We supply machine builders, who fit robots into machine-tending cells and answer for the whole cell.
We need a six-axis industrial robot arm for them, 1,500 a year.

1. It carries 20 kg at a reach of 1.65 m, from the swing axis to the wrist centre. The load's centre lies up to 100 mm ahead of the tool face and 60 mm off its axis.
2. Speeds: at least 150°/s on the three main axes, 320°/s on forearm roll and wrist bend, 450°/s at the tool.
3. Travel: swing, a full circle. Shoulder, 85° back and 120° forward of upright. Elbow, 65° down and 160° up from square to the lower arm. Bend, ±100°. Roll and tool, ±360°.
4. It returns to a point within 0.05 mm, approached from the same side.
5. The tool face follows ISO 9409-1-40-4-M6.
6. Coolant and chips are everywhere: motors, gears and electrics are to IP67.
7. It stands on concrete, and its fixed parts stay within 1.1 × 0.9 m of floor. The arm, without its floor fixing, weighs at most 320 kg and lifts on one hook.
8. It runs from our existing cabinet: three-phase 230 V drive outputs, 24 V, and an RS-485 link, by two floor cables.
9. Every axis holds when power fails. With the drives off, each can be freed singly from one place. Positions survive a power cut.
10. Builders tie tool hoses to the upper arm, which pull with up to 100 N.
11. A motor can be changed on site, and each axis's zero found again with simple tools.
12. Works cost, without the cabinet: at most €12,000.
13. The maker has general machining, grinding, gear hobbing (no tooth grinding), sheet metal, welding, moulding and assembly. It buys castings, forgings, extrusions, springs, boards, heat treatment, coatings and drives.

## Design

**What the load asks of each axis**

1. **Wrist.** The load's centre is 85 + 100 = 185 mm ahead of the bend axis and 60 mm aside. Holding it takes 20 × 9.81 × √(0.185² + 0.06²) = 38 Nm at bend and, at worst, about the same at roll. The tool axis needs 20 × 9.81 × 0.06 = 12 Nm.

2. **Elbow and shoulder.** I estimate 11 kg for the forearm, 10 kg for the wrist, 40 kg for the elbow unit and 58 kg for the lower arm. Stretched out level, the elbow then holds about 310 Nm and the shoulder about 1,070 Nm.

| Axis | Motor | Ratio | Rated / peak, Nm | Holding, Nm |
|---|---|---|---|---|
| Swing | 2.2 kW | 126 | 700 / 2,100 | none |
| Shoulder | 3 kW | 146 | 1,100 / 3,000 | 1,070 |
| Elbow | 1.2 kW | 119 | 360 / 1,080 | 310 |
| Roll | 0.5 kW | 64 | 85 / 160 | 38 |
| Bend | 0.5 kW | 80 | 44 / 96 | 38 |
| Tool | 0.5 kW | 50 | 21 / 44 | 12 |

**Reaching 1.65 m and folding back**

3. **Lengths.** The shoulder stands 150 mm forward of the swing axis. The lower arm is 700 mm, and the wrist centre lies 795 mm ahead of the elbow and 115 mm above it. Reach is 150 + 700 + √(795² + 115²) = 1,653 mm.

4. **Elbow drive at the elbow.** A parallel link would let the elbow motor sit low on the turret. But a parallelogram passes its dead centre within 180°, and the brief asks for 225°. So the motor rides in the elbow housing, and the shoulder carries its 5 kg.

5. **Lower arm on one side only.** A fork round the elbow would need a second bearing at each joint and would block the forearm's way back. One hollow beam beside the turret leaves it free. It is about 176 × 96 mm at its narrowest, with 9 mm walls. As a plain box it sees 3,000 Nm / 204 cm³ = 15 MPa at the shoulder's peak. Two windows in its inner face lie on the neutral axis of that bending. With a smaller one in the front face they help the hubs to hold the casting core, and one lets a cable clamp in, at some cost in torsional stiffness.

**Keeping weight out of the wrist**

6. **Wrist motors behind the elbow.** Two 2 kg motors at the wrist would add 4 × 9.81 × 0.8 = 31 Nm at elbow and shoulder, and use up the margin that the shoulder has without hoses. Their cables would also have to survive ±360° of roll. Instead, two coaxial shafts run through the forearm. Bevels, and spur gears in the fork's cheeks, lead to strain wave reducers at bend and tool. The controller must compensate for the coupling.

7. **Roll by two spur stages.** A sixth precision reducer would have less play, but the cost target decides for gears cut in the shop: 112/14 × 104/13 = 64. Each mesh has 0.08 mm of play. At the forearm that is 0.08/65 + 0.08/44.8/8 = 1.45 mrad, or 5 arcmin.

8. **Metals.** Base, turret and lower arm are ductile iron, for stiffness near the floor. From the elbow outward the load-bearing castings are A356 in T6, at under 40% of iron's density. The forearm's 70 mm journal, bored to about 43 mm at its fillet, sees 1,080 Nm / 28.8 cm³ = 38 MPa even if it takes the elbow's whole peak. Fatigue with the notch effect of the R6 fillet is still to be worked out.

**Turning a full circle without tipping or tearing**

9. **Swing bearing.** The shoulder's peak reacts on the turret: 3,000 Nm plus 139 kg × 9.81 × 0.15 m = 3,200 Nm. With other motions I allow 3,400 Nm. The stock main bearing of this reducer size is too light, and a larger reducer would widen turret and base. I specify one made to order for 4,000 Nm, which a supplier has yet to confirm.

10. **Floor fixing.** Three M16 screws on a 410 mm circle see 2 × 3,400 / (3 × 0.205) = 11 kN each at most. Concrete anchors there would see the same. A 20 mm steel plate spreads the anchors to 720 × 710 mm, which brings their pull to about 3,400 / (√2 × 0.71) = 3.4 kN when the arm tilts over a corner, before prying. A stop may bring 8,000 Nm: the anchors are to be chosen for 8 kN each, plus prying.

11. **Stops.** A fixed pin would cost the swing some of its circle. A 24 mm pin that swings ±18° in its pocket gives it back. In a full-speed overrun it bends and is renewed. Polyurethane buffers back up the limits of shoulder and elbow, but the shoulder's forward one acts only at 155°, after the arm has met the floor.

12. **Cables inside.** An outside loop would have to wrap round the turret. Hollow reducers at swing and elbow pass the harness through 34 mm tubes, in and beyond which loose wires twist over 240 mm or more. The shoulder's motor occupies its axis, so there the harness crosses in a conduit loop on the far side. No wire crosses the wrist.

**Gear teeth without tooth grinding**

13. The drive-shaft gears of bend and tool have a 66 mm pitch circle, and run at up to π × 0.066 × 80 rev/s = 17 m/s under light load. These gears and the swing pinion are hobbed, and the bevels milled, in 42CrMo4 already tempered to 30 HRC, so no quench distorts them. The slow, loaded gears of elbow and roll are case-hardened 16MnCr5, with ground seats. The fast gears will be louder and wear sooner than ground ones.

**Coolant, power cuts and service**

14. All gears run in oil behind lip seals. Motors are bought to IP67 with resolvers and spring-applied brakes. A battery keeps the turn counts, and six sunken buttons at the back of the base release the brakes singly. The elbow cover only keeps off chips and spray; the motors and plugs under it are sealed by themselves.

15. Pairs of holes for 4 mm gauge pins give the zeros of swing, shoulder, elbow and bend. For roll, one hole in the nose lines up with a cast boss on the forearm; a notch marks the tool flange. Motors 5 and 6 slide out backward, while their pinions stay on bearings in the housing.

**Making**

- Base, turret, lower arm, elbow housing, bearing nose and wrist housing: sand casting. Their cored rooms and 1,500 a year don't repay large metal dies.
- Forearm and tilting body: gravity die casting round sand cores.
- Motor and wrist covers, 3,000 of each a year: pressure die casting, with draft and even walls.
- Elbow cover: injection-moulded PC-ABS.
- Lids, brackets and shims: laser-cut sheet, without tooling.
- Shafts and sleeves: turned; seal tracks on the drive shafts hardened and ground.
- Bought: motors, five reducers, bearings, seals, clamps, plugs, buffers, the warning sign, and the 24 V battery pack with its charger.

**Assembly**

1. Join base, swing reducer and turret; bolt them to the floor plate.
2. Add motor 1, the shoulder reducer and motor 2, then hang the lower arm.
3. On benches, build the upper arm and the wrist. Bevel meshes are set by shims; motor 4 is shifted to set its mesh.
4. Join the upper arm through the elbow reducer, then bolt on the wrist.
5. Pull in and clamp the harness, fill with oil, close the covers, glue on the warning sign and calibrate.

**Check against the brief**

1. Load and reach: 1,653 mm, met. Static wrist torques are within ratings. The swing bearing's 4,000 Nm still needs a supplier's word. The shoulder holds about 97% of its rating at full stretch, so long dwells there are to be tested for heat. Hoses pulling down with 100 N at the elbow's nose, 0.95 m out, add 95 Nm and make it 1,165 Nm, or 106%. The controller must therefore close the brakes whenever the arm has stood still for 10 s, which slightly delays the next move; the buyer has yet to say if the cabinet can. Slow work at full stretch needs a stronger motor 2. The hoses bring the elbow to 310 + 25 = 335 Nm, or 93%, on masses still to be worked out.
2. Speeds: designed for 175, 360 and 500°/s; to be tested. The bend motor must reach 4,800 rpm.
3. Travel: missed by the shoulder, which meets the floor at 118° with the forearm level. At 120° the elbow's centre is 465 − 350 = 115 mm up, but the lowest screw boss on its housing reaches 138 mm below that centre. The shoulder must stand over 23 mm higher, with a forward stop clear of the floor. The rest is met: swing ±180°; shoulder back to −95°; elbow −180° to +75°; bend ±120°; roll and tool ±400°.
4. Repeatability: to be tested. If the load reverses with the wrist bent square, roll play alone moves the flange by 0.12 mm. That misses 0.05 mm; for such work the roll gear must be split and sprung.
5. Tool face: met, by four M6 on a 40 mm circle, a 25 mm recess and a 6 mm pin hole.
6. IP67: to be tested on the assembled arm.
7. Floor: 960 × 810 mm, met. Mass: 272 kg specified, while my link estimates, with 170 kg for base, turret and harness, sum to 289 kg, too near 320 kg for a guess: the mass is to be worked out from the model. One M16 eye bolt, rated 700 kg, lifts the arm, with the shoulder at 20° and the elbow at 75° for balance.
8. Cabinet: voltages and the two cables are met, with one power and one signal socket; the data link is to be tested. The buyer is to be asked if the outputs give the shoulder's 12 A, and 32 A at peak.
9. Holding, release and memory: provided; to be tested. At the listed 0.03 A the 2.6 Ah memory battery lasts 87 hours, so the board needs a lower standby draw. The release buttons need the cabinet's 24 V. So that someone caught by the arm can be freed in a power cut too, each arm comes with a 24 V, 2 Ah battery pack, to be kept on its charger beside the cell. With the cabinet switched off, the pack's plug goes into the power socket in place of the floor cable. It holds the largest brake open, at 0.7 A, for 2 / 0.7 = 2.9 hours. A released shoulder or elbow drops under its load, so a sign on the base lid, right above the buttons, says to prop the arm first.
10. Hoses: the steel tab on the elbow's nose takes 100 N, at 100 × 27 / 128 = 21 MPa in its bend against a yield of 235 MPa; the hold of its rubber grommet is to be tested.
11. Service: met by the layout, but the shoulder and elbow motors take their brakes out with them, and the arm would drop. So the load comes off, and the joint is first laid on the buffer that its own weight presses it to. At the limit its brake still bears the weight, so its release button is pressed until the arm has settled on the buffer, before any motor screw is loosened. For the shoulder motor, the lower arm goes back to −95° with the forearm upright. That puts about (58 × 0.35 + 61 × 0.7) × 9.81 = 620 Nm on the stop, or 620 / 0.12 = 5.2 kN on its 40 mm buffer. This is 4 MPa, and the arm sinks a few degrees. For the elbow motor, the lower arm stands upright and the forearm hangs at 75°, where its buffer bears less than the 310 Nm of a level forearm. If the motor no longer runs, or the cell leaves no room, the arm is slung from a hoist instead. The tool must come off before a wrist motor does, or it would swing down, and a new motor 4 needs its mesh set again. How closely the cast boss gives roll's zero is to be tested; it should get a reamed gauge hole, which isn't in the model yet.
12. Cost: not costed; €12,000 isn't shown until all parts and work are priced. The spur-geared roll axis, the absence of output encoders, sand casting and laser-cut lids serve it.

design.py (build123d, millimetres) builds the pieces and their assembly, and ends with product, the parts list, where each made piece names the folder of its shop programs. Its other words: bodies: what moves as one, the first standing still; joins: how the copies of a body hold; joints: a tree, each at 0 in the pose drawn; stops: copies that meet at the end of a range; couples: gears, screws, belts and cables; followers: pushed along until they touch; order: each copy with the way it comes from, and how far; show: about six seconds of the product at work; stands: false if it is held, hung or bolted down; mounted: what a wall, door or bench holds; pushed: stays until it is moved on; yearly: how many are made in a year; spec: the ratings, loads, sizes and flows of such a product; drives: what moves each axis; tools: tool points with their payload; harnesses: wires and cables with their ends, holds and runs, cut to length. Part 1 of 5:

FILE: design.py
"""Six-axis industrial robot arm, 20 kg at 1.65 m, on its floor plate.

Each link is drawn in a frame of its own: X forward, Y to the robot's left, Z up.
"""
import functools
import math
from bisect import bisect
from collections import namedtuple
from contextlib import contextmanager
from itertools import accumulate

from build123d import *


# ---------------------------------------------------------------- kinds of size
# A machined feature along an axis, entered at start. Its spots are (y, z) along X, (x, z) along Y, (x, y) along Z.
# core: the diameter that is already open before the cut. fine: the pitch of a fine thread. place: the frame of a slanted feature.
Cut = namedtuple("Cut", "kind axis spots d start end core fine place", defaults=(0, 0, Pos()))
# A round piece: steps (diameter, from, to) outside and inside, and ramps (diameter, level, rise) on edges that a seal or a cable passes.
Round = namedtuple("Round", "outside inside ramps", defaults=((), ()))
BACKLASH, ROLL_BACKLASH = 0.08, 0.04  # what a tooth is left thin: before a reducer, and on axis 4, which has none
Teeth = namedtuple("Teeth", "module count start end shift thin", defaults=(0, BACKLASH))
Bevel = namedtuple("Bevel", "module count face back")
Key = namedtuple("Key", "width length sunk")
Motor = namedtuple("Motor", "name flange body corner length circle screw pilot shaft collar reach key tip kg")  # flange: side, thickness, corner radius
Reducer = namedtuple("Reducer", "name d circle screws pilot flange length carrier bolt_circle bolts bolt kg")
Wave = namedtuple("Wave", "name d pilot flange length screw holes output bolt bolts dowel dowels shoulder reach kg")
Bracket = namedtuple("Bracket", "t width height foot holes taps upright")


def polar(r, angle, centre=(0, 0)):
    return centre[0] + r * math.cos(math.radians(angle)), centre[1] + r * math.sin(math.radians(angle))


def circle_of(d, count, first=0, centre=(0, 0)):
    return [polar(d / 2, first + 360 * k / count, centre) for k in range(count)]


def grid(us, vs):
    return [(u, v) for u in us for v in vs]


def oblong(u0, u1, v0, v1, r):
    """The four corner circles of a rounded rectangle."""
    return [(u0 + r, v0 + r, r), (u1 - r, v0 + r, r), (u1 - r, v1 - r, r), (u0 + r, v1 - r, r)]


def centres(a, b):
    return a.module * (a.count + b.count) / 2


# ---------------------------------------------------------------- axes
SHOULDER_X, SHOULDER_Z = SHOULDER = (150, 445)
LOWER_ARM, ELBOW_RISE, FOREARM, FLANGE_OUT = 700, 115, 795, 85
ELBOW = (0, -ELBOW_RISE)
POSE = {"swing": 0, "shoulder": 15, "elbow": 41, "roll": -15, "bend": 10, "turn": 0}
RANGE = {"swing": (-180, 180), "shoulder": (-95, 155), "elbow": (-180, 75), "roll": (-400, 400), "bend": (-120, 120), "turn": (-400, 400)}
# The shoulder has its last 21 degrees forward only on a pedestal or a wall: on the floor plate the controller stops it at 134.
MIDDLE = [(0, 0)]

# ---------------------------------------------------------------- standards
STOCK, DRAFT, LEAD_IN, GASKET, SHEET = 3, 1.5, 0.4, 1, 3
CHAMFER_RUN = 1  # edges are broken by LEAD_IN; the chamfer runs on to this depth where a cast skin stands out
MILLED_CORNER, SQUEEZED = 10, 0.8  # flat rubber is drawn down by a fifth
SEATED = SQUEEZED * GASKET
SLIP, PRESS = 0.04, 0.06  # what a pilot is under its bore, and a pressed one over it
PITCH = {3: 0.5, 4: 0.7, 5: 0.8, 6: 1, 8: 1.25, 10: 1.5, 12: 1.75, 16: 2}
CLEAR = {3: 3.4, 4: 4.5, 5: 5.5, 6: 6.6, 8: 9, 10: 11, 12: 13.5, 16: 18}
CAP_HEAD = {3: (5.5, 2.5), 4: (7, 3), 5: (8.5, 4), 6: (10, 5), 8: (13, 6), 10: (16, 8), 12: (18, 10), 16: (24, 14)}  # ISO 4762: head, key
BUTTON_HEAD = {4: (7.6, 2.5), 5: (9.5, 3), 6: (10.5, 4), 8: (14, 5)}  # ISO 7380
WASHERS = {"4x12": (4.3, 12, 2), "5x15": (5.3, 15, 1), "5x20": (5.3, 20, 2), "8x30": (8.4, 30, 3), "M6": (6.4, 12, 1.6), "M16": (17, 30, 3)}  # bore, outside, thickness
SHIM = 0.5
SHIM_RINGS = {"8x14": (8.05, 14, SHIM), "25x28": (25.05, 28, SHIM)}
# DIN 471: groove, thickness, outside, height of the lugs
CIRCLIPS = {8: (7.6, 0.8, 10.4, 3.2), 14: (13.4, 1, 17.5, 3.5), 25: (23.9, 1.2, 28.6, 4.4), 30: (28.6, 1.5, 33.6, 5)}
BEARINGS = {"688": (8, 16, 5), "6000": (10, 26, 8), "6001": (12, 28, 8), "6802": (15, 24, 5), "6705": (25, 32, 4), "6805": (25, 37, 7),
            "6301": (12, 37, 12), "6703": (17, 23, 4), "6806": (30, 42, 7), "6815": (75, 95, 10), "32914": (70, 100, 20)}
KEY_2, KEY_4, KEY_5 = Key(2, 8, 1.2), Key(4, 8, 2.5), Key(5, 12, 3)  # DIN 6885 A; the hollow shafts take a key to suit their wall
KEY_ROOM, TIGHT, CLIP_PLAY = 0.2, 0.02, 0.1
# A piece that a pilot or a round dowel centres is clocked by a diamond pin, whose two lands stand across the line between them
DIAMOND_PINS = {"5x16": (5, 16, 7), "6x16": (6, 16, 8)}  # diameter, length, round shank
DIAMOND_LAND, DIAMOND_FLANK, DIAMOND_PLAY = 1, 30, 0.02
TUBE_SEAL, FOREARM_SEAL, BEND_SHAFT_SEAL = (40, 52, 7), (90, 110, 7), (30, 40, 7)  # DIN 3760
TURN_SHAFT_SEAL, BEND_BEVEL_SEAL, INPUT_BEVEL_SEAL, TRUNNION_SEAL = (16, 22, 4), (25, 40, 5), (8, 18, 5), (75, 85, 4)  # narrow lip seals
O_GROOVE = 1.5  # a cord of 2 on a face is squeezed by a quarter, ISO 3601-2
OIL_PLUG, PLUG_PITCH = 10, 1  # DIN 906
BUNG_D, BUNG_SEAT, BUNG_LENGTH = 42, 4, 8  # rubber bungs close the risers round the harness
CLAMP_SPAN, CLAMP_AXIS, CLAMP_HEIGHT, CLAMP_WIDTH = 34, 24, 40, 20  # cable clamps
TRUNK_D, ARM_TRUNK_D, HOSE_D, BRANCH_D = 17.5, 13, 21.5, 14  # harness diameters, bare and in conduit
GAUGE_PIN = 4  # each axis is at zero when two pins, put in the holes on both sides of its joint, stand in line

# ---------------------------------------------------------------- bought drives
SERVO = "three-phase AC servo motor 230 V {}, IP67, with shaft seal, resolver and spring-applied brake"
MOTOR_1 = Motor(SERVO.format("2.2 kW 7 Nm"), (140, 14, 10), (124, 136), 26, 158, 165, 10, 130, 24, 8, 50, Key(8, 32, 4), 8, 9.5)
MOTOR_2 = MOTOR_1._replace(name=SERVO.format("3 kW 9.5 Nm"), length=216, kg=13)
MOTOR_3 = Motor(SERVO.format("1.2 kW 3.8 Nm"), (90, 8, 16), (90, 90), 28, 152, 100, 6, 70, 16, 9, 35, Key(5, 20, 3), 5, 5.2)
MOTOR_W = Motor(SERVO.format("0.5 kW 1.6 Nm"), (60, 7, 5), (60, 60), 18, 142, 70, 5, 50, 14, 14, 32, Key(5, 14, 3), 5, 2)
MOTOR_PILOT, LARGE_PILOT_PLAY, TERMINAL_BOX, GLAND_AT = 4, 0.08, 30, (24, 15)
MOTOR_COVER_HEIGHT, MOTOR_COVER_WALL, MOTOR_COVER_SEAT = 22, 2.5, 4
MOTOR_COVER_SCREWS = grid((-42, 42), (-48, 48))
# Reducer 1 bears up to 3400 Nm of tilt in work, so it is ordered with a heavier main bearing than the stock unit of its size
REDUCER_1 = Reducer("hollow cycloidal reducer, 980 Nm, made to order in size 100C with a main bearing for 4000 Nm of tilt (8000 at a stop) and an oil way",
                    250, 233, 12, 199, (18, 43), 72, 160, 128, 9, 12, 19.5)
REDUCER_2 = Reducer("cycloidal reducer, size 125N, 1225 Nm", 221, 204, 16, 180, (17, 37), 80, 150, 122, 12, 12, 13.9)
REDUCER_3 = Reducer("hollow cycloidal reducer, size 50C, 490 Nm", 222, 204, 8, 176, (20, 40), 68, 136, 108, 9, 10, 14.6)
RATIO_1, RATIO_2, RATIO_3, RATIO_5, RATIO_6 = 36.75, 145.61, 32.54, 80, 50
CASE_SCREW, CARRIER_PILOT, CENTRE_SLEEVE, HOLLOW = 10, 3, 56, 42
REDUCER_5 = Wave("strain wave gearbox, size 20, 80:1, 44 Nm", 93, 72, (30, 36), 36, 5, [polar(41, a) for a in range(-135, 180, 45)],
                 56, 6, [polar(22, s * a) for a in (55, 90, 125) for s in (1, -1)], (6, 9.5), [(22, 0)], 34, 49, 0.98)
REDUCER_6 = Wave("strain wave gearbox, size 17, 50:1, 21 Nm", 79, 62, (10, 17), 34, 4, circle_of(71, 6, 30),
                 50, 5, [polar(19, a) for a in (73, 107, 253, 287)], (5, 7), [(-19, 0)], 47, 64, 0.68)
OUTPUT_PILOT = (14, 3)
INPUT_POCKET, INPUT_GEAR_END, DRAW_BOLT_SEAT = 16, 20, 30  # a bolt draws reducer 2's input gear against its motor's collar, clear of the pocket's floor

# ---------------------------------------------------------------- gears
CENTRE_GEAR_1, PINION_1_TEETH = Teeth(2, 96, 84, 100), Teeth(2, 28, 24, 42)
CENTRE_GEAR_3, PINION_3_TEETH = Teeth(1.25, 88, 78, 90), Teeth(1.25, 24, 12, 26)
PINION_4_TEETH, ROLL_WHEEL_TEETH = Teeth(0.8, 14, 101, 110, 0.4, ROLL_BACKLASH), Teeth(0.8, 112, 102, 110, -0.4, ROLL_BACKLASH)
ROLL_SHAFT_TEETH, ROLL_GEAR_TEETH = Teeth(1.25, 13, 110, 130, 0.4, ROLL_BACKLASH), Teeth(1.25, 104, 112, 126, -0.4, ROLL_BACKLASH)
SHAFT_TEETH = Teeth(1.5, 44, 0, 8)
CHEEK_TEETH, IDLER_TEETH = Teeth(1.5, 30, 66, 74), Teeth(1.5, 44, 66, 74)
SMALL_BEVEL, LARGE_BEVEL = Bevel(2, 15, 5, 18), Bevel(2, 21, 6, 27)
# The gears of axes 1, 5 and 6 run at up to 17 m/s under light load. In place of hardening and grinding, their teeth are cut last, in steel that is
# already tempered to 30 HRC, and polished; no quench moves them
# The slow, heavily loaded gears of axes 3 and 4 are case-hardened. Their seats are ground true to the teeth, and their play takes up the rest
CASE_HARDENED = ("elbow_pinion", "roll_pinion", "roll_wheel", "roll_shaft", "roll_gear", "seal_ring")


def tip(teeth):
    return teeth.module * (teeth.count + 2 + 2 * teeth.shift)


def rim(teeth):
    return tip(teeth), teeth.start, teeth.end


# ---------------------------------------------------------------- floor plate and base
PLATE_LENGTH, PLATE_WIDTH, PLATE_T, PLATE_CORNER, PLATE_R = 960, 810, 20, 135, 6
ANCHORS, ANCHOR_D = grid((-430, 290), (-355, 355)), 22
BASE_R, BASE_TOP, BASE_DECK, BASE_MOUTH = 178, 140, 118, 250
LUG_R, LUG_ANGLES, LUG_HALF, LUG_SEAT = 205, (0, 120, 240), 36, 34
LUGS = [polar(LUG_R, a) for a in LUG_ANGLES]
SCALLOP_R, SCALLOP_FLOOR, SCALLOP_ANGLES = 148, 98, (28, 49, 71, 92)
BOX_FRONT, BOX_BACK, BOX_HALF, BOX_TOP, BOX_WALL, BRIDGE_TOP = -185, -388, 118, 148, 11, 105
LID_WINDOW, LID_LAP = (-358, -213, -84, 84), 19
SIGN_X, SIGN_SIZE = -331, (50, 120, 1)  # on the lid, right above the release buttons: a released shoulder or elbow drops
PANEL_WINDOW, PANEL_LAP, PANEL_T = (-86, 86, 28, 122), 19, 4
BOTTOM_COVER_D, BOTTOM_RECESS = 286, 8
HORN_HALF, HORN_TOP, HORN_R = 18, 142, 181  # the stop of axis 1, measured at its foot
DRAIN_ANGLE, DRAIN_Z, DRAIN_R, OIL_WAY_D, OIL_WAY_R = -60, 127, 139, 8, 45  # the drain of axis 1 leads down through the reducer's carrier
OIL_WAY = polar(OIL_WAY_R, DRAIN_ANGLE)
# Four threads for the user's equipment, closed by screws. The robot is lifted by its turret, not by these
SCALLOP_SCREWS, SCALLOP_SEAT = [polar(SCALLOP_R, s * a) for a in SCALLOP_ANGLES[::3] for s in (1, -1)], SCALLOP_FLOOR - 2
FLOOR_BOSS, BASE_CLAMP_X, BASE_CLAMP_Y = 24, -226, 30
BOARD_AT, BOARD_SIZE, BOARD_T, BOARD_HOLES = (-296, -34), (110, 90), 1.6, grid((-50, 50), (-40, 40))
BOARD_CORNER, RESOLVER_PLUGS, BRAKE_AMPS = 3, grid((-28, 0, 28), (-22, -39)), (0.7, 0.7, 0.45, 0.3, 0.3, 0.3)
POWER_DEPTH, SIGNAL_DEPTH, BATTERY_HEIGHT = 18, 14, 22
BRAKE_BOARD_AT, BRAKE_BOARD_SIZE, BRAKE_BOARD_HOLES = (0, 100), (156, 36), grid((-73, 0, 73), (-13, 13))
BUTTONS = grid((-55, -35, -15, 15, 35, 55), (8,))
BUTTON_HOLE, GUARD_T, GUARD_HOLE, GUARD_SCREWS = 8, 8, 15, grid((-81, 81), (BUTTONS[0][1],))  # the buttons lie sunk in their guard
BATTERY_AT, BATTERY_EARS, EARTH_AT, EARTH_Z, SPACER = (-284, 64), 72, (-342, 51), FLOOR_BOSS - 2, 10
EARTH_EARS, EARTH_WAYS, EARTH_FOOT, EARTH_HEIGHT = circle_of(46, 2, 90), [(u, v) for v, u in grid(range(-14, 15, 7), (-3.5, 3.5))], 2, 10
POWER_AT, POWER_CUTOUT, POWER_HOLES = (28, 54), (82, 35), grid((-51.5, 51.5), (-16, 16))  # bulkhead housing, size 16 B
SIGNAL_AT, SIGNAL_CUTOUT, SIGNAL_HOLES = (-58, 54), 20, circle_of(40, 4, 45)  # M23 flange socket
PLATE_EARTH = (-34.5, 40)
GUIDE_SEAT, TUBE_SEAT = 25, 50
GUIDE_SLEEVE = Round([(GUIDE_SEAT - SLIP, -4, 10)], [(17, -4, 10)])
# The cable tubes are pressed in, and the reducer's carrier traps their flange
CABLE_TUBE, ELBOW_TUBE = (Round([(TUBE_SEAT + PRESS, -5, 0), (HOLLOW - 0.1, 0, 12), (40, 12, end)], [(34, -5, end)], [(34, -5, 2.5), (34, end, 1.5)])
                          for end in (115, 101))
TUBE_GROOVE = (39.6, 6, 8)
# Beyond each tube a riser leads the loose wires on along the axis, so that they twist over 240 or more before the bung and the clamp
RISER_SEAT, RISERS = 47, (66, 96)
SWING_RISER, ELBOW_RISER = (Round([(RISER_SEAT - SLIP, start, 0), (51, 0, 3), (46.5, 3, end)], [(BUNG_D, start, end)]) for start, end in zip((-8, -5), RISERS))
SWING_CLAMP, ELBOW_CLAMP = (end + 16 for end in RISERS)


def shifted(spots, by):
    return [(u + by[0], v + by[1]) for u, v in spots]


def carrier_cuts(axis, at, face, way, reducer, pad, grip, hollow=0):
    """The seat of a reducer's carrier: a shallow pilot recess and a ring of bolts from behind."""
    bolts, top, back = circle_of(reducer.bolt_circle, reducer.bolts, 0, at), face + way * CARRIER_PILOT, face - way * grip
    cuts = {"pad": Cut("face", axis, [at], pad, top + way * STOCK, top, hollow),
            "carrier pilot": Cut("seat", axis, [at], reducer.carrier, top, face, hollow),
            "carrier bolts": Cut("hole", axis, bolts, CLEAR[reducer.bolt], face, back - way * STOCK),
            "bolt seats": Cut("spot", axis, bolts, CAP_HEAD[reducer.bolt][0] + 2, back - way * 2 * STOCK, back)}
    if hollow:
        cuts["tube seat"] = Cut("seat", axis, [at], TUBE_SEAT, face, face + way * CABLE_TUBE.outside[0][1], hollow)
    return cuts


def oil_plugs(kind, axis, spots, start, end, place=Pos()):
    return Cut(kind, axis, spots, OIL_PLUG, start, end, fine=PLUG_PITCH, place=place)


def zero_hole(axis, spot, start, end, place=Pos()):
    return Cut("jig ream", axis, [spot], GAUGE_PIN, start, end, place=place)


def broken(kind, axis, spots, d, face, way):
    """The chamfer on a cut edge that a hand can meet: the "rim" of a round face, the "mouth" of a bore, or the "outline" of a plate or pad."""
    return Cut(kind, axis, spots, d, face, face - way * CHAMFER_RUN)


def motor_cuts(name, axis, at, face, way, motor, core, depth, turn=0, play=0):
    """The seat of a motor: a spot-faced pad, a pilot and four blind threads."""
    kind, size = {MOTOR_1: ("square", 172), MOTOR_W: ("square", 64)}.get(motor, ("face", round(1.4 * motor.flange[0])))
    return {f"{name} pad": Cut(kind, axis, [at], size, face + way * 2 * STOCK, face, core),
            f"{name} pilot": Cut("seat", axis, [at], motor.pilot + play, face, face - way * (MOTOR_PILOT + 1), core),
            f"{name} screws": Cut("tap", axis, circle_of(motor.circle, 4, 45 + turn, at), motor.screw, face, face - way * depth)}


BASE_CUTS = {
    "sole": Cut("flat", "Z", [(BOX_BACK - 10, -LUG_R - 15), (LUG_R + 45, LUG_R + 15)], 0, -STOCK, 0),
    "cover recess": Cut("face", "Z", MIDDLE, BOTTOM_COVER_D + 2, 0, BOTTOM_RECESS, BASE_MOUTH - 4),
    "bottom screws": Cut("tap", "Z", circle_of(BOTTOM_COVER_D - 16, 15, 12), 5, BOTTOM_RECESS, BOTTOM_RECESS + 10),
    "lug holes": Cut("jig hole", "Z", LUGS, CLEAR[16], 0, LUG_SEAT + STOCK),
    "sleeve seats": Cut("seat", "Z", LUGS[1:], GUIDE_SEAT, 0, 10.5, CLEAR[16]),
    **carrier_cuts("Z", (0, 0), BASE_TOP, 1, REDUCER_1, 256, BASE_TOP - BASE_DECK, 40),
    "washer seats": Cut("spot", "Z", LUGS, 34, LUG_SEAT + STOCK, LUG_SEAT),
    "equipment seats": Cut("spot", "Z", SCALLOP_SCREWS, 32, SCALLOP_FLOOR + 2, SCALLOP_SEAT),
    "equipment threads": Cut("tap", "Z", SCALLOP_SCREWS, 12, SCALLOP_SEAT, SCALLOP_SEAT - 23),
    "oil way": Cut("hole", "Z", [OIL_WAY], OIL_WAY_D, BASE_TOP, DRAIN_Z),
    "drain way": Cut("jig blind", "X", [(0, DRAIN_Z)], OIL_PLUG - PLUG_PITCH, DRAIN_R, OIL_WAY_R - 6, place=Rot(0, 0, DRAIN_ANGLE)),
    "drain plug": oil_plugs("jig", "X", [(0, DRAIN_Z)], DRAIN_R, DRAIN_R - 12, Rot(0, 0, DRAIN_ANGLE)),
    "zero 1": zero_hole("Y", (0, 136), -128, -120),
    "lid face": Cut("flat", "Z", [(BOX_BACK - 10, -BOX_HALF), (BOX_FRONT, BOX_HALF)], 0, BOX_TOP + STOCK, BOX_TOP),
    "lid screws": Cut("tap", "Z", grid(range(-368, -202, 55), (-94, 94)) + grid((-368, -203), (-47, 0, 47)), 5, BOX_TOP, BOX_TOP - 10),
    "panel face": Cut("flat", "X", [(-BOX_HALF - 2, -5), (BOX_HALF + 2, BOX_TOP + 5)], 0, BOX_BACK - 2 * STOCK, BOX_BACK),
    "panel screws": Cut("tap", "X", grid((-96, 96), (22, 75, 128)) + grid((-48, 0, 48), (18, 132)), 5, BOX_BACK, BOX_BACK + 10),
    "board posts": Cut("jig", "Z", shifted(BOARD_HOLES, BOARD_AT), 3, FLOOR_BOSS, FLOOR_BOSS - 8),
    "battery screws": Cut("jig", "Z", shifted(circle_of(BATTERY_EARS, 2), BATTERY_AT), 4, FLOOR_BOSS, FLOOR_BOSS - 10),
    "earth seats": Cut("spot", "Z", shifted(EARTH_EARS, EARTH_AT), 18, FLOOR_BOSS, EARTH_Z),
    "earth screws": Cut("jig", "Z", shifted(EARTH_EARS, EARTH_AT), 5, EARTH_Z, EARTH_Z - 11),
    "clamp screws": Cut("jig", "Z", circle_of(CLAMP_SPAN, 2, 90, (BASE_CLAMP_X, BASE_CLAMP_Y)), 5, FLOOR_BOSS, FLOOR_BOSS - 12),
}

# ---------------------------------------------------------------- turret
SKIRT_R, SKIRT_Z, DECK_R, DECK_Z, DECK_T = 137, 146, 118, 260, 16
RING_R, RING_BACK, RING_FRONT, DISH_R, MOTOR_2_Y = 153, -35, 90, 118, 72
MOTOR_1_AT, MOTOR_1_Z = (-centres(CENTRE_GEAR_1, PINION_1_TEETH), 0), 273
PAD_1_R, PAD_1_CORNERS = 15.5, shifted([(-57.5, -57.5), (68.5, -57.5), (68.5, 57.5), (-57.5, 57.5), (-61.5, 0)], MOTOR_1_AT)  # the boss of motor 1, where it is faced
EAR_AT, EAR_R, EAR_HOLE, PLUG_BAY = (38, 562), 26, 18, grid((0,), (224, 196))
# The boss on the ring takes an eye bolt DIN 580 M16 (700 kg) in place of its plug. With the shoulder at 20 degrees and the elbow at 75 it lies
# over the centre of mass
LIFT_AT, LIFT_SEAT, LIFT_BOSS = (SHOULDER_X, -12), SHOULDER_Z + RING_R + 3, 22
SHOULDER_FACE = -32  # carrier face of reducer 2
CASE_1_Z, CASE_2_Y = BASE_TOP + REDUCER_1.flange[1], SHOULDER_FACE + REDUCER_2.flange[1]
# Two polyurethane buffers on the lower arm's rib meet a lug that is cast on the ring. The arm runs on by up to 16 degrees as it squeezes one
BUFFER_D, BUFFER_LENGTH, BUFFER_STUD, BUFFER_Y, BUFFER_Z, STOP_LUG_Y = 40, 45, 10, -66, 120, -88
STOP_LUG, STOP_LUG_ROOT = (120, 150, 62), (112, 165, 50)  # inner and outer radius, and how far its ends stand off the arm's middle at the limits
# The pin of axis 1 swings aside in its pocket, so that the axis makes a full turn. Beyond that the base's horn bends it over the pocket's mouth:
# the stretched arm's 780 J bend it by 25 degrees, with 35 kN. Its pivot is then drawn by its thread, and the pin renewed
STOP_FRAME = Pos(-190, 0, 240) * Rot(0, -14, 0)
STOP_D, STOP_REACH, STOP_SWING, PIVOT_D, PIVOT_LENGTH = 24, 130, 18, 12, 50
STOP_SLOT, STOP_MOUTH, STOP_ROOF, STOP_CHEEK, STOP_BOSS = 26, 42, 19, -27, 48
STOP_PIN = Round([(STOP_D, -STOP_REACH, 14)])
TURRET_CUTS = {
    "skirt face": Cut("flat", "Z", [(-SKIRT_R - 5, -SKIRT_R - 5), (SKIRT_R + 5, SKIRT_R + 5)], 0, SKIRT_Z - STOCK, SKIRT_Z),
    "flange 1 room": Cut("face", "Z", MIDDLE, REDUCER_1.d + 4, SKIRT_Z, CASE_1_Z, REDUCER_1.pilot - 10),
    "case 1 pilot": Cut("seat", "Z", MIDDLE, REDUCER_1.pilot, CASE_1_Z, BASE_TOP + REDUCER_1.length + 3, REDUCER_1.pilot - 10),
    "case 1 screws": Cut("tap", "Z", circle_of(REDUCER_1.circle, REDUCER_1.screws, 180 / REDUCER_1.screws), CASE_SCREW, CASE_1_Z, CASE_1_Z + 18),
    **motor_cuts("motor 1", "Z", MOTOR_1_AT, MOTOR_1_Z, 1, MOTOR_1, 66, 13.5, play=LARGE_PILOT_PLAY),
    "seal seat": Cut("seat", "Z", MIDDLE, TUBE_SEAL[1], DECK_Z - DECK_T, DECK_Z - DECK_T + TUBE_SEAL[2], 42),
    "riser seat": Cut("inner seat", "Z", MIDDLE, RISER_SEAT, DECK_Z - DECK_T + TUBE_SEAL[2], DECK_Z + 1, 42),
    "flange 2 seat": Cut("face", "Y", [SHOULDER], REDUCER_2.d + 5, CASE_2_Y - STOCK, CASE_2_Y, REDUCER_2.pilot - 10),
    "case 2 pilot": Cut("seat", "Y", [SHOULDER], REDUCER_2.pilot, CASE_2_Y, SHOULDER_FACE + REDUCER_2.length + 1, REDUCER_2.pilot - 10),
    "case 2 screws": Cut("tap", "Y", circle_of(REDUCER_2.circle, REDUCER_2.screws, 180 / REDUCER_2.screws, SHOULDER), CASE_SCREW, CASE_2_Y, CASE_2_Y + 18),
    **motor_cuts("motor 2", "Y", SHOULDER, MOTOR_2_Y, 1, MOTOR_2, 56, 13.5, play=LARGE_PILOT_PLAY),
    "equipment threads": Cut("jig", "Y", [polar(127, a, SHOULDER) for a in (25, 160, 260)], 8, RING_FRONT, 58),
    "lifting eye": Cut("hole", "Y", [EAR_AT], EAR_HOLE, RING_FRONT, RING_BACK - STOCK),
    "eye bolt seat": Cut("spot", "Z", [LIFT_AT], 36, LIFT_SEAT + STOCK, LIFT_SEAT),
    "eye bolt thread": Cut("jig", "Z", [LIFT_AT], 16, LIFT_SEAT, LIFT_SEAT - 37),
    "plug bay": Cut("slot", "Y", PLUG_BAY, 20, SKIRT_R, 124),
    "plug seats": Cut("spot", "Y", PLUG_BAY[:1], 22, SKIRT_R, 120),
    "oil plug 1": oil_plugs("tap", "Y", PLUG_BAY[:1], 120, 98),
    "deck plugs": oil_plugs("jig", "Z", grid((-30,), (-88, 88)), DECK_Z, DECK_Z - DECK_T - 3),
    "oil plugs 2": oil_plugs("tap", "Y", circle_of(160, 2, 90, SHOULDER), MOTOR_2_Y, 49),
    "bracket screws": Cut("jig", "Z", grid((0,), (-52, -92)), 6, DECK_Z, DECK_Z - 9),
    "stop pivot": Cut("jig ream", "X", MIDDLE, PIVOT_D - TIGHT, STOP_CHEEK, STOP_CHEEK + PIVOT_LENGTH, place=STOP_FRAME),
    "zero 1": zero_hole("Y", (0, 153), -SKIRT_R, 6 - SKIRT_R),
    "zero 2": zero_hole("Z", (SHOULDER_X, 40), SHOULDER_Z + RING_R, SHOULDER_Z + RING_R - 9),
    "skirt rim": broken("rim", "Z", MIDDLE, 2 * SKIRT_R, SKIRT_Z, -1),
    "motor 1 pad edge": broken("outline", "Z", PAD_1_CORNERS, 2 * PAD_1_R, MOTOR_1_Z, 1),
}
TURRET_CUTS |= {"skirt mouth": broken("mouth", "Z", MIDDLE, TURRET_CUTS["flange 1 room"].d, SKIRT_Z, -1),
                "motor 2 recess": broken("mouth", "Y", [SHOULDER], TURRET_CUTS["motor 2 pad"].d, MOTOR_2_Y + STOCK, 1)}
# The loop's clamp hangs under a tab beside the bracket's foot, below the lower arm's way into its rear buffer
LOOP_CLAMP, FOOT_HALF, TAB_HALF = (38, -196), 23, 12
LOOP_TAB = (-LOOP_CLAMP[1] - CLAMP_AXIS, LOOP_CLAMP[0])
CLAMP_SCREWS = (-CLAMP_SPAN / 2, CLAMP_SPAN / 2)
TURRET_FOOT = shifted([(TAB_HALF, -FOOT_HALF), *grid((TAB_HALF, -TAB_HALF), (LOOP_TAB[1] + FOOT_HALF,)), (-TAB_HALF, FOOT_HALF)], (LOOP_TAB[0], 0))
TURRET_BRACKET = Bracket(5, 2 * FOOT_HALF, SWING_CLAMP + 10, TURRET_FOOT, [(-y - CLAMP_AXIS, x) for x, y in TURRET_CUTS["bracket screws"].spots],
                         shifted(grid((0,), CLAMP_SCREWS), LOOP_TAB), grid(CLAMP_SCREWS, (SWING_CLAMP,)))

# ---------------------------------------------------------------- lower arm
ARM_IN, ARM_OUT, ARM_WALL, ELBOW_FACE, HUB_FACE = -111, -207, 9, -108, -210
ARM_MID = (ARM_IN + ARM_OUT) / 2
HUB_2_R, HUB_3_R, HUB_MOUTH, HUB_COVER_D = 124, 116, 168, 200
PAD_2_D, PAD_3_D, HUB_FACE_D = 174.5, 162, 203  # the drafted bosses, where they are faced
ARM_WIDTHS = [(60, 118), (170, 103), (300, 93), (450, 88), (560, 95), (650, 112)]  # height, half width
WINDOWS, WINDOW_SIZE, FRONT_WINDOW = (304, 466), (48, 74), (ARM_MID - 16, ARM_MID + 16, 178, 232)
ARM_CLAMP_Z, ARM_CLAMP_Y = sum(WINDOWS) / 2, -124
TOP_CLAMP_Z, HUB_RIM_Y = 588, HUB_FACE + 22  # a second clamp holds the end of the conduit under the elbow
STOP_RIB_HALF, STOP_RIB_TOP, STOP_RIB_ROOT, STOP_RIB_Y = 18, 152, ARM_IN - 5, -42
BUFFER_SEATS = [Pos(s * STOP_RIB_HALF, STOP_RIB_ROOT) * Rot(0, 0, s * DRAFT) * Pos(0, BUFFER_Y - STOP_RIB_ROOT, BUFFER_Z) * Rot(0, s * 90, 0) for s in (1, -1)]
HUBS, ARM_EARTH_ANGLE, ARM_EARTH_Y = [(0, 0), (0, LOWER_ARM)], -60, ELBOW_FACE - 20
ARM_EARTH = polar(36, ARM_EARTH_ANGLE, HUBS[1])  # high and dry behind the elbow's hub cover
ARM_CUTS = {
    **{f"shoulder {k}": c for k, c in carrier_cuts("Y", HUBS[0], SHOULDER_FACE, 1, REDUCER_2, 186, 22).items()},
    **{f"elbow {k}": c for k, c in carrier_cuts("Y", HUBS[1], ELBOW_FACE, 1, REDUCER_3, 176, 20, 40).items()},
    "clamp seats": Cut("spot", "Y", grid(CLAMP_SCREWS, (ARM_CLAMP_Z,)), 12, ARM_IN + 5, ARM_IN + 1),
    "clamp screws": Cut("hole", "Y", grid(CLAMP_SCREWS, (ARM_CLAMP_Z,)), CLEAR[5], ARM_IN + 1, ARM_CLAMP_Y),
    "top clamp seats": Cut("spot", "Y", grid(CLAMP_SCREWS, (TOP_CLAMP_Z,)), 12, HUB_FACE - STOCK, ARM_OUT + 2),
    "top clamp screws": Cut("hole", "Y", grid(CLAMP_SCREWS, (TOP_CLAMP_Z,)), CLEAR[5], ARM_OUT + 2, HUB_RIM_Y),
    "earth seat": Cut("spot", "Y", [ARM_EARTH], 18, ARM_EARTH_Y - 2 * STOCK, ARM_EARTH_Y),
    "earth screw": Cut("tap", "Y", [ARM_EARTH], 5, ARM_EARTH_Y, ARM_EARTH_Y + 11),
    "cover faces": Cut("face", "Y", HUBS, HUB_COVER_D + 14, HUB_FACE - STOCK, HUB_FACE, HUB_MOUTH - 6),
    "cover screws": Cut("tap", "Y", [s for hub in HUBS for s in circle_of(HUB_COVER_D - 15, 6, 0, hub)], 5, HUB_FACE, HUB_FACE + 10),
    "tooling holes": Cut("jig hole", "Y", grid((0,), WINDOWS), 8, ARM_OUT - 1, ARM_OUT + ARM_WALL + 2),
    "dress threads": Cut("jig", "Y", shifted(grid((-20, 20), (-19, 19)), (0, ARM_CLAMP_Z)), 6, ARM_IN + 2, ARM_IN - 12),
    **{f"buffer thread {k}": Cut("jig", "Z", MIDDLE, BUFFER_STUD, 0, -12.5, place=seat) for k, seat in enumerate(BUFFER_SEATS)},
    # What comes in at the windows runs out under the hub
    **{f"drain {a}": Cut("jig hole", "Z", [(0, ARM_MID)], 10, -HUB_2_R - 1, 12 - HUB_2_R, place=Rot(0, a, 0)) for a in (-40, 0, 40)},
    "zero 2": zero_hole("Z", (0, -54), STOP_RIB_TOP, STOP_RIB_TOP - 8),
    "zero 3": zero_hole("X", (-135, LOWER_ARM), -HUB_3_R, 7 - HUB_3_R),
    "shoulder pad rim": broken("rim", "Y", HUBS[:1], PAD_2_D, SHOULDER_FACE + CARRIER_PILOT, 1),
    "elbow pad rim": broken("rim", "Y", HUBS[1:], PAD_3_D, ELBOW_FACE + CARRIER_PILOT, 1),
    "cover face rims": broken("rim", "Y", HUBS, HUB_FACE_D, HUB_FACE, -1),
}

# ---------------------------------------------------------------- elbow housing, nose and cover; rows are (x, y0, y1, z0, z1, fullness)
COVER_X, NOSE_X, NOSE_END, COVER_WALL = 56, 130, 220, 3.5
HOOD_SEAM, LOBE_SEAM = (COVER_X, -100, 100, -140, 127, 3.3), (COVER_X, -60, 192, -238, -38, 4)
HOOD_BACK = [(-152, -36, 36, -56, -4, 2.6), (-148, -58, 58, -72, 24, 2.9), (-135, -76, 76, -86, 60, 3.2), (-113, -87, 87, -95, 89, 3.3),
             (-86, -93, 93, -102, 107, 3.3), (-45, -96, 96, -112, 118, 3.3), HOOD_SEAM]
HOOD_FRONT = [HOOD_SEAM, (NOSE_X, -97, 97, -132, 113, 3.2), (178, -89, 89, -103, 95, 2.5), (NOSE_END + STOCK, -80, 80, -80, 80, 2)]
LOBE_BACK = [(-114, -52, 140, -182, -108, 4), (-109, -54, 162, -205, -94, 4), (-95, -56, 176, -222, -82, 4), (-58, -58, 184, -233, -68, 4), LOBE_SEAM]
LOBE_FRONT = [LOBE_SEAM, (92, -54, 186, -229, -44, 3.8), (116, -44, 168, -208, -60, 3.4), (127, -30, 138, -184, -82, 3)]
DRUM_R, DRUM_BACK, DRUM_FACE, DRUM_WALL, MOTOR_3_Y, MOTOR_3_ANGLE = 121, -104, -2, 12, 4, 222
DRUM = [(*ELBOW, DRUM_R), (-58, -172, 69), (COVER_X, -177, 67), (COVER_X, -59, 67)]
COVER_EARS, EAR_BOSS, EAR_T = [(99, 79), (107, -16), (195, -76), (165, -234), (30, -245), (-51, 130), (-93, 95)], 10, 4
GUSSET_LENGTH, GUSSET_SPAN = 55, 15
REAR_EAR, REAR_EAR_SEAT = (-48, -102), -DRUM_R - 1  # it draws the cover's far edge onto the drum
# Steel sleeves in the ears set the gap that the foam is squeezed to, by more than the cast faces stray. The cover keeps chips and spray off;
# under it motors, plugs and bung are IP67 by themselves, and what gets in runs out at a notch in the rim's lowest side
EAR_SLEEVE, FOAM, FOAM_GAP, BEAD_WIDTH, COVER_DRAIN = 8, 6, 4, 5, (66, -238)
QUILL_SEAT, BRACKET_PAD, MOTOR_3_PAD = (66, 70), DRUM_FACE + 4, 94
BULKHEAD, WRIST_MOTOR_X, CASE_3_Y = 72, 58, ELBOW_FACE + REDUCER_3.flange[1]
MOTOR_3_AT = polar(centres(CENTRE_GEAR_3, PINION_3_TEETH), MOTOR_3_ANGLE, ELBOW)
# The roll shaft runs on fixed centres, its front seat bored in one set-up with the forearm's. Each mesh has 0.08 of play, 5 arcmin in all at the forearm;
# motor 4 is shifted in its wide pilot to set the first, from outside. A wave washer behind the rear bearing takes up the shaft's end play
ROLL_SHAFT_ANGLE, MOTOR_4_X, MOTOR_4_PLAY, WAVE_WASHER, WAVE_GAP = -62, 46, 0.5, (20, 25.5, 0.3), 1.5
ROLL_SHAFT_AT = polar(centres(ROLL_SHAFT_TEETH, ROLL_GEAR_TEETH), ROLL_SHAFT_ANGLE)
ROLL_SHAFT_PAD, ROLL_SHAFT_END = BULKHEAD + BEARINGS["6000"][2], NOSE_X + BEARINGS["6301"][2]
MOTOR_4_AT = polar(centres(PINION_4_TEETH, ROLL_WHEEL_TEETH), 70, ROLL_SHAFT_AT)
MOTOR_5_AT, MOTOR_6_AT = (polar(centres(SHAFT_TEETH, SHAFT_TEETH), a) for a in (120, 60))
NOSE_SCREWS, NOSE_DOWELS, NOSE_SEAT = [(0, 102), (83, 38), (-83, 38), (-78, -62), (-22, -116), (86, -22)], [(-82, -12), (22, -121)], 146
# The elbow's stop: a polyurethane sleeve on a steel post that is pressed deep into the nose
BUFFER_3, BUFFER_3_Y, BUFFER_SLEEVE, POST_DEPTH = (156, -20), -103, (28, 64, 35), 40
STOP_POST = Round([(BUFFER_SLEEVE[0] + PRESS, -POST_DEPTH, BUFFER_SLEEVE[2]), (36, BUFFER_SLEEVE[2], 38)])
TAB_X, TAB_Z = 217, 93
QUILLS = [MOTOR_5_AT, MOTOR_6_AT]
HOUSING_CUTS = {
    "nose face": Cut("flat", "X", [(-100, -136), (100, 116)], 0, NOSE_X + STOCK, NOSE_X),
    "nose screws": Cut("tap", "X", NOSE_SCREWS, 8, NOSE_X, NOSE_X - 17),
    "dowels": Cut("ream", "X", NOSE_DOWELS, 6 - TIGHT, NOSE_X, NOSE_X - 8),
    "roll shaft pad": Cut("face", "X", [ROLL_SHAFT_AT], 40, ROLL_SHAFT_PAD + STOCK, ROLL_SHAFT_PAD),
    "roll shaft seat": Cut("seat", "X", [ROLL_SHAFT_AT], BEARINGS["6000"][1], ROLL_SHAFT_PAD, BULKHEAD - WAVE_GAP),
    **motor_cuts("motor 4", "X", MOTOR_4_AT, MOTOR_4_X, -1, MOTOR_W, 32, 8.5, play=MOTOR_4_PLAY),
    **motor_cuts("motor 5", "X", MOTOR_5_AT, WRIST_MOTOR_X, -1, MOTOR_W, 22, 8.5),
    **motor_cuts("motor 6", "X", MOTOR_6_AT, WRIST_MOTOR_X, -1, MOTOR_W, 22, 8.5),
    "circlip rooms": Cut("face", "X", QUILLS, 42, WRIST_MOTOR_X + MOTOR_PILOT + 1, QUILL_SEAT[0], 22),
    "pinion bearing seats": Cut("seat", "X", QUILLS, BEARINGS["6705"][1], *QUILL_SEAT, 22),
    "pinion passages": Cut("face", "X", QUILLS, 29.5, QUILL_SEAT[1], BULKHEAD + 1, 22),
    "flange 3 room": Cut("face", "Y", [ELBOW], REDUCER_3.d + 4, DRUM_BACK - 1, CASE_3_Y, REDUCER_3.pilot - 10),
    "case 3 pilot": Cut("seat", "Y", [ELBOW], REDUCER_3.pilot, CASE_3_Y, ELBOW_FACE + REDUCER_3.length + 2, REDUCER_3.pilot - 10),
    "case 3 screws": Cut("tap", "Y", circle_of(REDUCER_3.circle, REDUCER_3.screws, 180 / REDUCER_3.screws, ELBOW), CASE_SCREW, CASE_3_Y, CASE_3_Y + 18),
    "seal seat": Cut("seat", "Y", [ELBOW], TUBE_SEAL[1], DRUM_FACE - DRUM_WALL, DRUM_FACE - DRUM_WALL + TUBE_SEAL[2], 42),
    "riser seat": Cut("inner seat", "Y", [ELBOW], RISER_SEAT, DRUM_FACE - DRUM_WALL + TUBE_SEAL[2], DRUM_FACE + 1, 42),
    **motor_cuts("motor 3", "Y", MOTOR_3_AT, MOTOR_3_Y, 1, MOTOR_3, 38, 10, MOTOR_3_ANGLE),
    "cover screws": Cut("jig", "X", COVER_EARS, 6, COVER_X, COVER_X + 24),
    "rear cover screw": Cut("jig", "X", [REAR_EAR], 6, REAR_EAR_SEAT, REAR_EAR_SEAT + 13),
    "bracket screws": Cut("jig", "Y", grid((-14, 14), (-71,)), 6, BRACKET_PAD, BRACKET_PAD - 9),
    "vent plugs": oil_plugs("jig", "Y", [(22, -186), (-40, -56)], DRUM_FACE, DRUM_FACE - DRUM_WALL - 3),
    "fill plug": oil_plugs("jig", "X", [(-26, ELBOW[1])], -DRUM_R - 1, 12 - DRUM_R),
    "fill way": Cut("jig hole", "X", [(-26, ELBOW[1])], OIL_PLUG - PLUG_PITCH, -DRUM_R - 1, -83),
    "drain plug": oil_plugs("jig", "Z", [(0, -26)], -243, -230),
    "drain way": Cut("jig hole", "Z", [(0, -26)], OIL_PLUG - PLUG_PITCH, -243, ELBOW[1] - 83),
    "zero 3": zero_hole("X", (-92, ELBOW[1]), -DRUM_R - 1, 5 - DRUM_R),
}
HOUSING_CUTS["drum mouth"] = broken("mouth", "Y", [ELBOW], HOUSING_CUTS["flange 3 room"].d, DRUM_BACK, -1)
NOSE_BEARINGS, NOSE_SEAL_X = (134, 188), NOSE_END - FOREARM_SEAL[2]
# Both rings of the bearings 32914 are shrunk to aluminium: the cups in seats S7, which stay tight when warm, the cones on a journal k6
CONE_BORE, CUP_D = BEARINGS["32914"][:2]
CUP_SEAT, JOURNAL = CUP_D - 0.09, CONE_BORE + 0.02
NOSE_CUTS = {
    "joint face": Cut("flat", "X", [(-110, -136), (100, 116)], 0, NOSE_X - STOCK, NOSE_X),
    "rear bearing seat": Cut("seat", "X", MIDDLE, CUP_SEAT, NOSE_X, NOSE_BEARINGS[0] + BEARINGS["32914"][2], 88),
    "roll shaft seat": Cut("seat", "X", [ROLL_SHAFT_AT], BEARINGS["6301"][1], NOSE_X, ROLL_SHAFT_END),
    "inner ring room": Cut("face", "X", [ROLL_SHAFT_AT], 30, ROLL_SHAFT_END, ROLL_SHAFT_END + 1.5),
    "dowels": Cut("ream", "X", NOSE_DOWELS, 6, NOSE_X, NOSE_X + 9),
    "screw holes": Cut("jig hole", "X", NOSE_SCREWS, CLEAR[8], NOSE_X, NOSE_SEAT),
    "front face": Cut("face", "X", MIDDLE, 200, NOSE_END + STOCK, NOSE_END, 88),
    "seal seat": Cut("seat", "X", MIDDLE, FOREARM_SEAL[1], NOSE_END, NOSE_SEAL_X, 88),
    "front bearing seat": Cut("inner seat", "X", MIDDLE, CUP_SEAT, NOSE_SEAL_X, NOSE_BEARINGS[1], 88),
    "screw pockets": Cut("spot", "X", NOSE_SCREWS, 14, NOSE_SEAT + STOCK, NOSE_SEAT),
    "buffer pad": Cut("face", "Y", [BUFFER_3], 76, BUFFER_3_Y - 4, BUFFER_3_Y),
    "post seat": Cut("seat", "Y", [BUFFER_3], BUFFER_SLEEVE[0], BUFFER_3_Y, BUFFER_3_Y + POST_DEPTH),
    "tab pad": Cut("flat", "Z", [(TAB_X - 34, -40), (TAB_X + 30, 40)], 0, TAB_Z + 5, TAB_Z),
    "tab screws": Cut("tap", "Z", grid((TAB_X - 20,), (-17, 17)), 6, TAB_Z, TAB_Z - 11),
    "fill plug": oil_plugs("jig", "Y", [(178, 8)], 90, 73),
    "drain plug": oil_plugs("jig", "Z", MIDDLE, -1, 15, Pos(180, 0, -102) * Rot(0, -28, 0)),
    "zero 4": zero_hole("Z", (0, 0), -1, 7, Pos(210, 0, -86.5) * Rot(0, -26, 0)),  # square to the skin
}
ELBOW_CLAMP_RISE = DRUM_FACE + ELBOW_CLAMP - BRACKET_PAD
ELBOW_CLAMP_SCREWS = (-11, 11)  # a narrow clamp, which clears motor 3
ELBOW_BRACKET = Bracket(5, 46, ELBOW_CLAMP_RISE + 10, grid((30,), (-23, 23)), [(z - ELBOW[1] - CLAMP_AXIS, x) for x, z in HOUSING_CUTS["bracket screws"].spots],
                        [], grid(ELBOW_CLAMP_SCREWS, (ELBOW_CLAMP_RISE,)))
DRESS_TAB = Bracket(4, 48, 42, [(29, -24), (29, 24)], grid((20,), (-17, 17)), [], [])
DRESS_EYE, DRESS_EYE_Z = 16, 27

# ---------------------------------------------------------------- forearm and drive shafts
CROSS_X = -2 * centres(CHEEK_TEETH, IDLER_TEETH)  # where the drive shafts meet the cross shafts
CHEEK_IN, CHEEK_OUT = 44, 58
WRIST_BACK = CROSS_X - CHEEK_OUT
FOREARM_ROOT, FOREARM_END, ROOT_R, WAIST_R, CUFF_R, CUFF_T = NOSE_END + 2, FOREARM + WRIST_BACK, 78, 44, 68, 16
SPIGOT_END, JOURNAL_BORE, SLEEVE_D, SLEEVE_FLANGE = 138, 37, 48, 68
# The roll gear's shoulder bears on the rear cone. The shim between its spigot and the journal is picked 0.08 thinner than their gap,
# so that the screws preload both bearings
PRELOAD_SHIM = 1
JOURNAL_END, RING_X = SPIGOT_END + PRELOAD_SHIM, NOSE_BEARINGS[1] + BEARINGS["32914"][2]
# The journal carries wrist and load, and runs into the root in a turned fillet. A hardened and ground ring is shrunk on as the seal's track;
# its recess clears the fillet
ROOT_FILLET = 6
FILLET_X = FOREARM_ROOT - ROOT_FILLET
SEAL_RING = Round([(FOREARM_SEAL[0], RING_X, FOREARM_ROOT)], [(JOURNAL - 0.04, RING_X, FILLET_X), (JOURNAL + 2 * ROOT_FILLET, FILLET_X, FOREARM_ROOT)],
                  [(FOREARM_SEAL[0], RING_X, 2.25)])
ROLL_DOWEL, WRIST_DOWEL = (28, 0), polar(56, 120)
WRIST_SCREWS, ROLL_SCREWS, SLEEVE_SCREWS = circle_of(112, 6, 30), circle_of(56, 8, 22.5), circle_of(58, 4, 45)
FOREARM_CUTS = {
    "gear screws": Cut("jig", "X", ROLL_SCREWS, 6, JOURNAL_END, JOURNAL_END + 18),
    "wrist screws": Cut("jig hole", "X", WRIST_SCREWS, CLEAR[8], FOREARM_END, FOREARM_END - CUFF_T),
    "gear dowel": Cut("jig ream", "X", [ROLL_DOWEL], 6 - TIGHT, JOURNAL_END, JOURNAL_END + 8),
    "wrist dowel": Cut("jig ream", "X", [WRIST_DOWEL], 6, FOREARM_END, FOREARM_END - 9),
}
# Gears and shafts, measured along their axes
PINION_1 = Round([(40, 0, 24), rim(PINION_1_TEETH)], [(MOTOR_1.shaft, 0, 42)])
PINION_3 = Round([(26, 0, 12), rim(PINION_3_TEETH)], [(MOTOR_3.shaft, 0, 26)])
PINION_4_HUB = (24, MOTOR_4_X + MOTOR_W.collar, 82)  # the neck between hub and teeth lets a hob of 50 run out
PINION_4 = Round([PINION_4_HUB, (tip(PINION_4_TEETH), PINION_4_HUB[2], PINION_4_TEETH.end)], [(MOTOR_W.shaft, PINION_4_HUB[1], 78.5)])
ROLL_WHEEL = Round([(26, 96, 102), rim(ROLL_WHEEL_TEETH)], [(14, 96, 110)])
ROLL_SHAFT = Round([(10, BULKHEAD, ROLL_SHAFT_PAD), (14, ROLL_SHAFT_PAD, 110), rim(ROLL_SHAFT_TEETH), (12, NOSE_X, ROLL_SHAFT_END)])
ROLL_GEAR = Round([rim(ROLL_GEAR_TEETH), (78, 126, NOSE_BEARINGS[0]), (CONE_BORE, NOSE_BEARINGS[0], SPIGOT_END)],
                  [(BEND_SHAFT_SEAL[1], 112, 119), (36, 119, 127), (40, 127, 131), (42, 131, SPIGOT_END)])
BEND_GEAR_X, TURN_GEAR_X = 83, 74
# The pinions of motors 5 and 6 stay in the housing on a bearing, so that each motor slides out backward.
BEND_PINION_TEETH, TURN_PINION_TEETH = (SHAFT_TEETH._replace(start=x, end=x + SHAFT_TEETH.end) for x in (BEND_GEAR_X, TURN_GEAR_X))
QUILL, QUILL_BORE = (25, 62.5, QUILL_SEAT[1]), [(20.5, 62.5, 72.2), (MOTOR_W.shaft, 72.2, 91)]

BEND_PINION = Round([QUILL, (27, QUILL_SEAT[1], BEND_GEAR_X), rim(BEND_PINION_TEETH)], QUILL_BORE)
TURN_PINION = Round([QUILL, (27, QUILL_SEAT[1], TURN_GEAR_X), rim(TURN_PINION_TEETH), (26, TURN_PINION_TEETH.end, 91)], QUILL_BORE)
BEND_GEAR = Round([rim(SHAFT_TEETH), (44, 8, 20)], [(30, 0, 20)])
TURN_GEAR = Round([(22, -4, 0), rim(SHAFT_TEETH), (16.5, 8, 9)], [(14, -4, 9)])
BEND_SHAFT = Round([(30, BEND_GEAR_X, SPIGOT_END), (32, SPIGOT_END, 620)],
                   [(24.03, BEND_GEAR_X, 88), (TURN_SHAFT_SEAL[1], 88, 93), (20, 93, 585), (23.03, 585, 602.5), (25, 602.5, 620)])
TURN_SHAFT = Round([(14, 70.5, BEND_GEAR_X), (15, BEND_GEAR_X, 88), (TURN_SHAFT_SEAL[0], 88, 95), (17, 95, 602)], [(8, 585, 602)])
ROLL_GEAR_CUTS = {"screw holes": Cut("hole", "Z", ROLL_SCREWS, CLEAR[6], 112, SPIGOT_END), "counterbores": Cut("spot", "Z", ROLL_SCREWS, 11, 112, 119),
                  "dowel hole": Cut("ream", "Z", [ROLL_DOWEL], 6, 112, SPIGOT_END)}

# ---------------------------------------------------------------- wrist
CHEEK_R, CHEEK_TAIL_R, THROAT_R = 67, 50, 76
IDLER_BOSS, TRUNNION_SEAL_Y, TRUNNION_BEARING = 38, 45.5, (50, 60)
CHEEK = [(0, 0, CHEEK_R), (CROSS_X, 0, CHEEK_TAIL_R)]
CHEEK_CROWN = [(0, 0), (8, 1.5), (15, 5.5), (21, 13), (25, 24), (27, 38)]  # height, inset
CHEEK_ROOM = [(0, 4.5), (7.5, 5.5), (13.5, 8.5), (19, 15), (22.5, 25), (24.5, 38)]
# Ten screws, 60 apart at most, draw each cover's milled rim onto its gasket
CHEEK_SCREWS = [(*polar(r - 7.5, s * a, (x, 0)), s * a) for s in (1, -1) for x, r, a in
                ((0, CHEEK_R, 25), (0, CHEEK_R, 75), (CROSS_X / 4, 62.5, 99), (3 * CROSS_X / 4, 54, 99), (CROSS_X, CHEEK_TAIL_R, 142))]
CHEEK_SEAT, PLUG_BOSS, PLUG_FACE, RIM_STOCK = 3.5, 17.5, 27.5, 0.6
TAIL_RIB, TAIL_RIB_TOP = [(CROSS_X - 24, 0, 2.5), (CROSS_X + 18, 0, 2.5)], 29
WRIST_COVER_CUTS = {"sealing face": Cut("flat", "Z", [(CROSS_X - CHEEK_TAIL_R - 2, -CHEEK_R - 2), (CHEEK_R + 2, CHEEK_R + 2)], 0, -RIM_STOCK, 0),
                    "oil plugs": oil_plugs("jig", "Z", grid((-77,), (-29, -8)), PLUG_FACE, PLUG_BOSS - 2)}
TILT_R, TILT_HALF, TILT_NOSE_R, TILT_FACE, BEND_FACE, OUTPUT_FACE = 45, 42, 40, 58, -28, 75
TRUNNION_SCREWS = circle_of(66, 6, 30)
# Six screws pass the torque of axis 5, and grip with over twice its peak; a steel ring under the heads spreads their load and traps the diamond pin
TILT_WEB, CLAMP_RING = BEND_FACE + 7, (30, 55, 3)
# Measured from the bevels' apex
CROSS_BEVEL = Round([(10.4, 18, 19), (8, 19, 77)])
INPUT_BEVEL = Round([(10.4, 18, 19), (8, 19, 80.5), (8 - SLIP, 80.5, 96)], ramps=[(8, 96, 1)])
FLANGE_BEVEL = Round([(18, 18, 28 - SHIM)], [(8, 0, 28 - SHIM)])
# The seals of both stems lie outside their bearings and circlips. They go on last, from the dry side, over a thin fitting sleeve that covers groove and key seat
BEND_BEVEL = Round([(28.6, 27, 28), (25, 28, 62.5), (25 - SLIP, 62.5, 80)], [(31, 0, 18.8), (16, 18.8, 24), (13, 24, 68), (16, 68, 75), (INPUT_BEVEL_SEAL[1], 75, 80)],
                   [(25, 80, 1.25)])
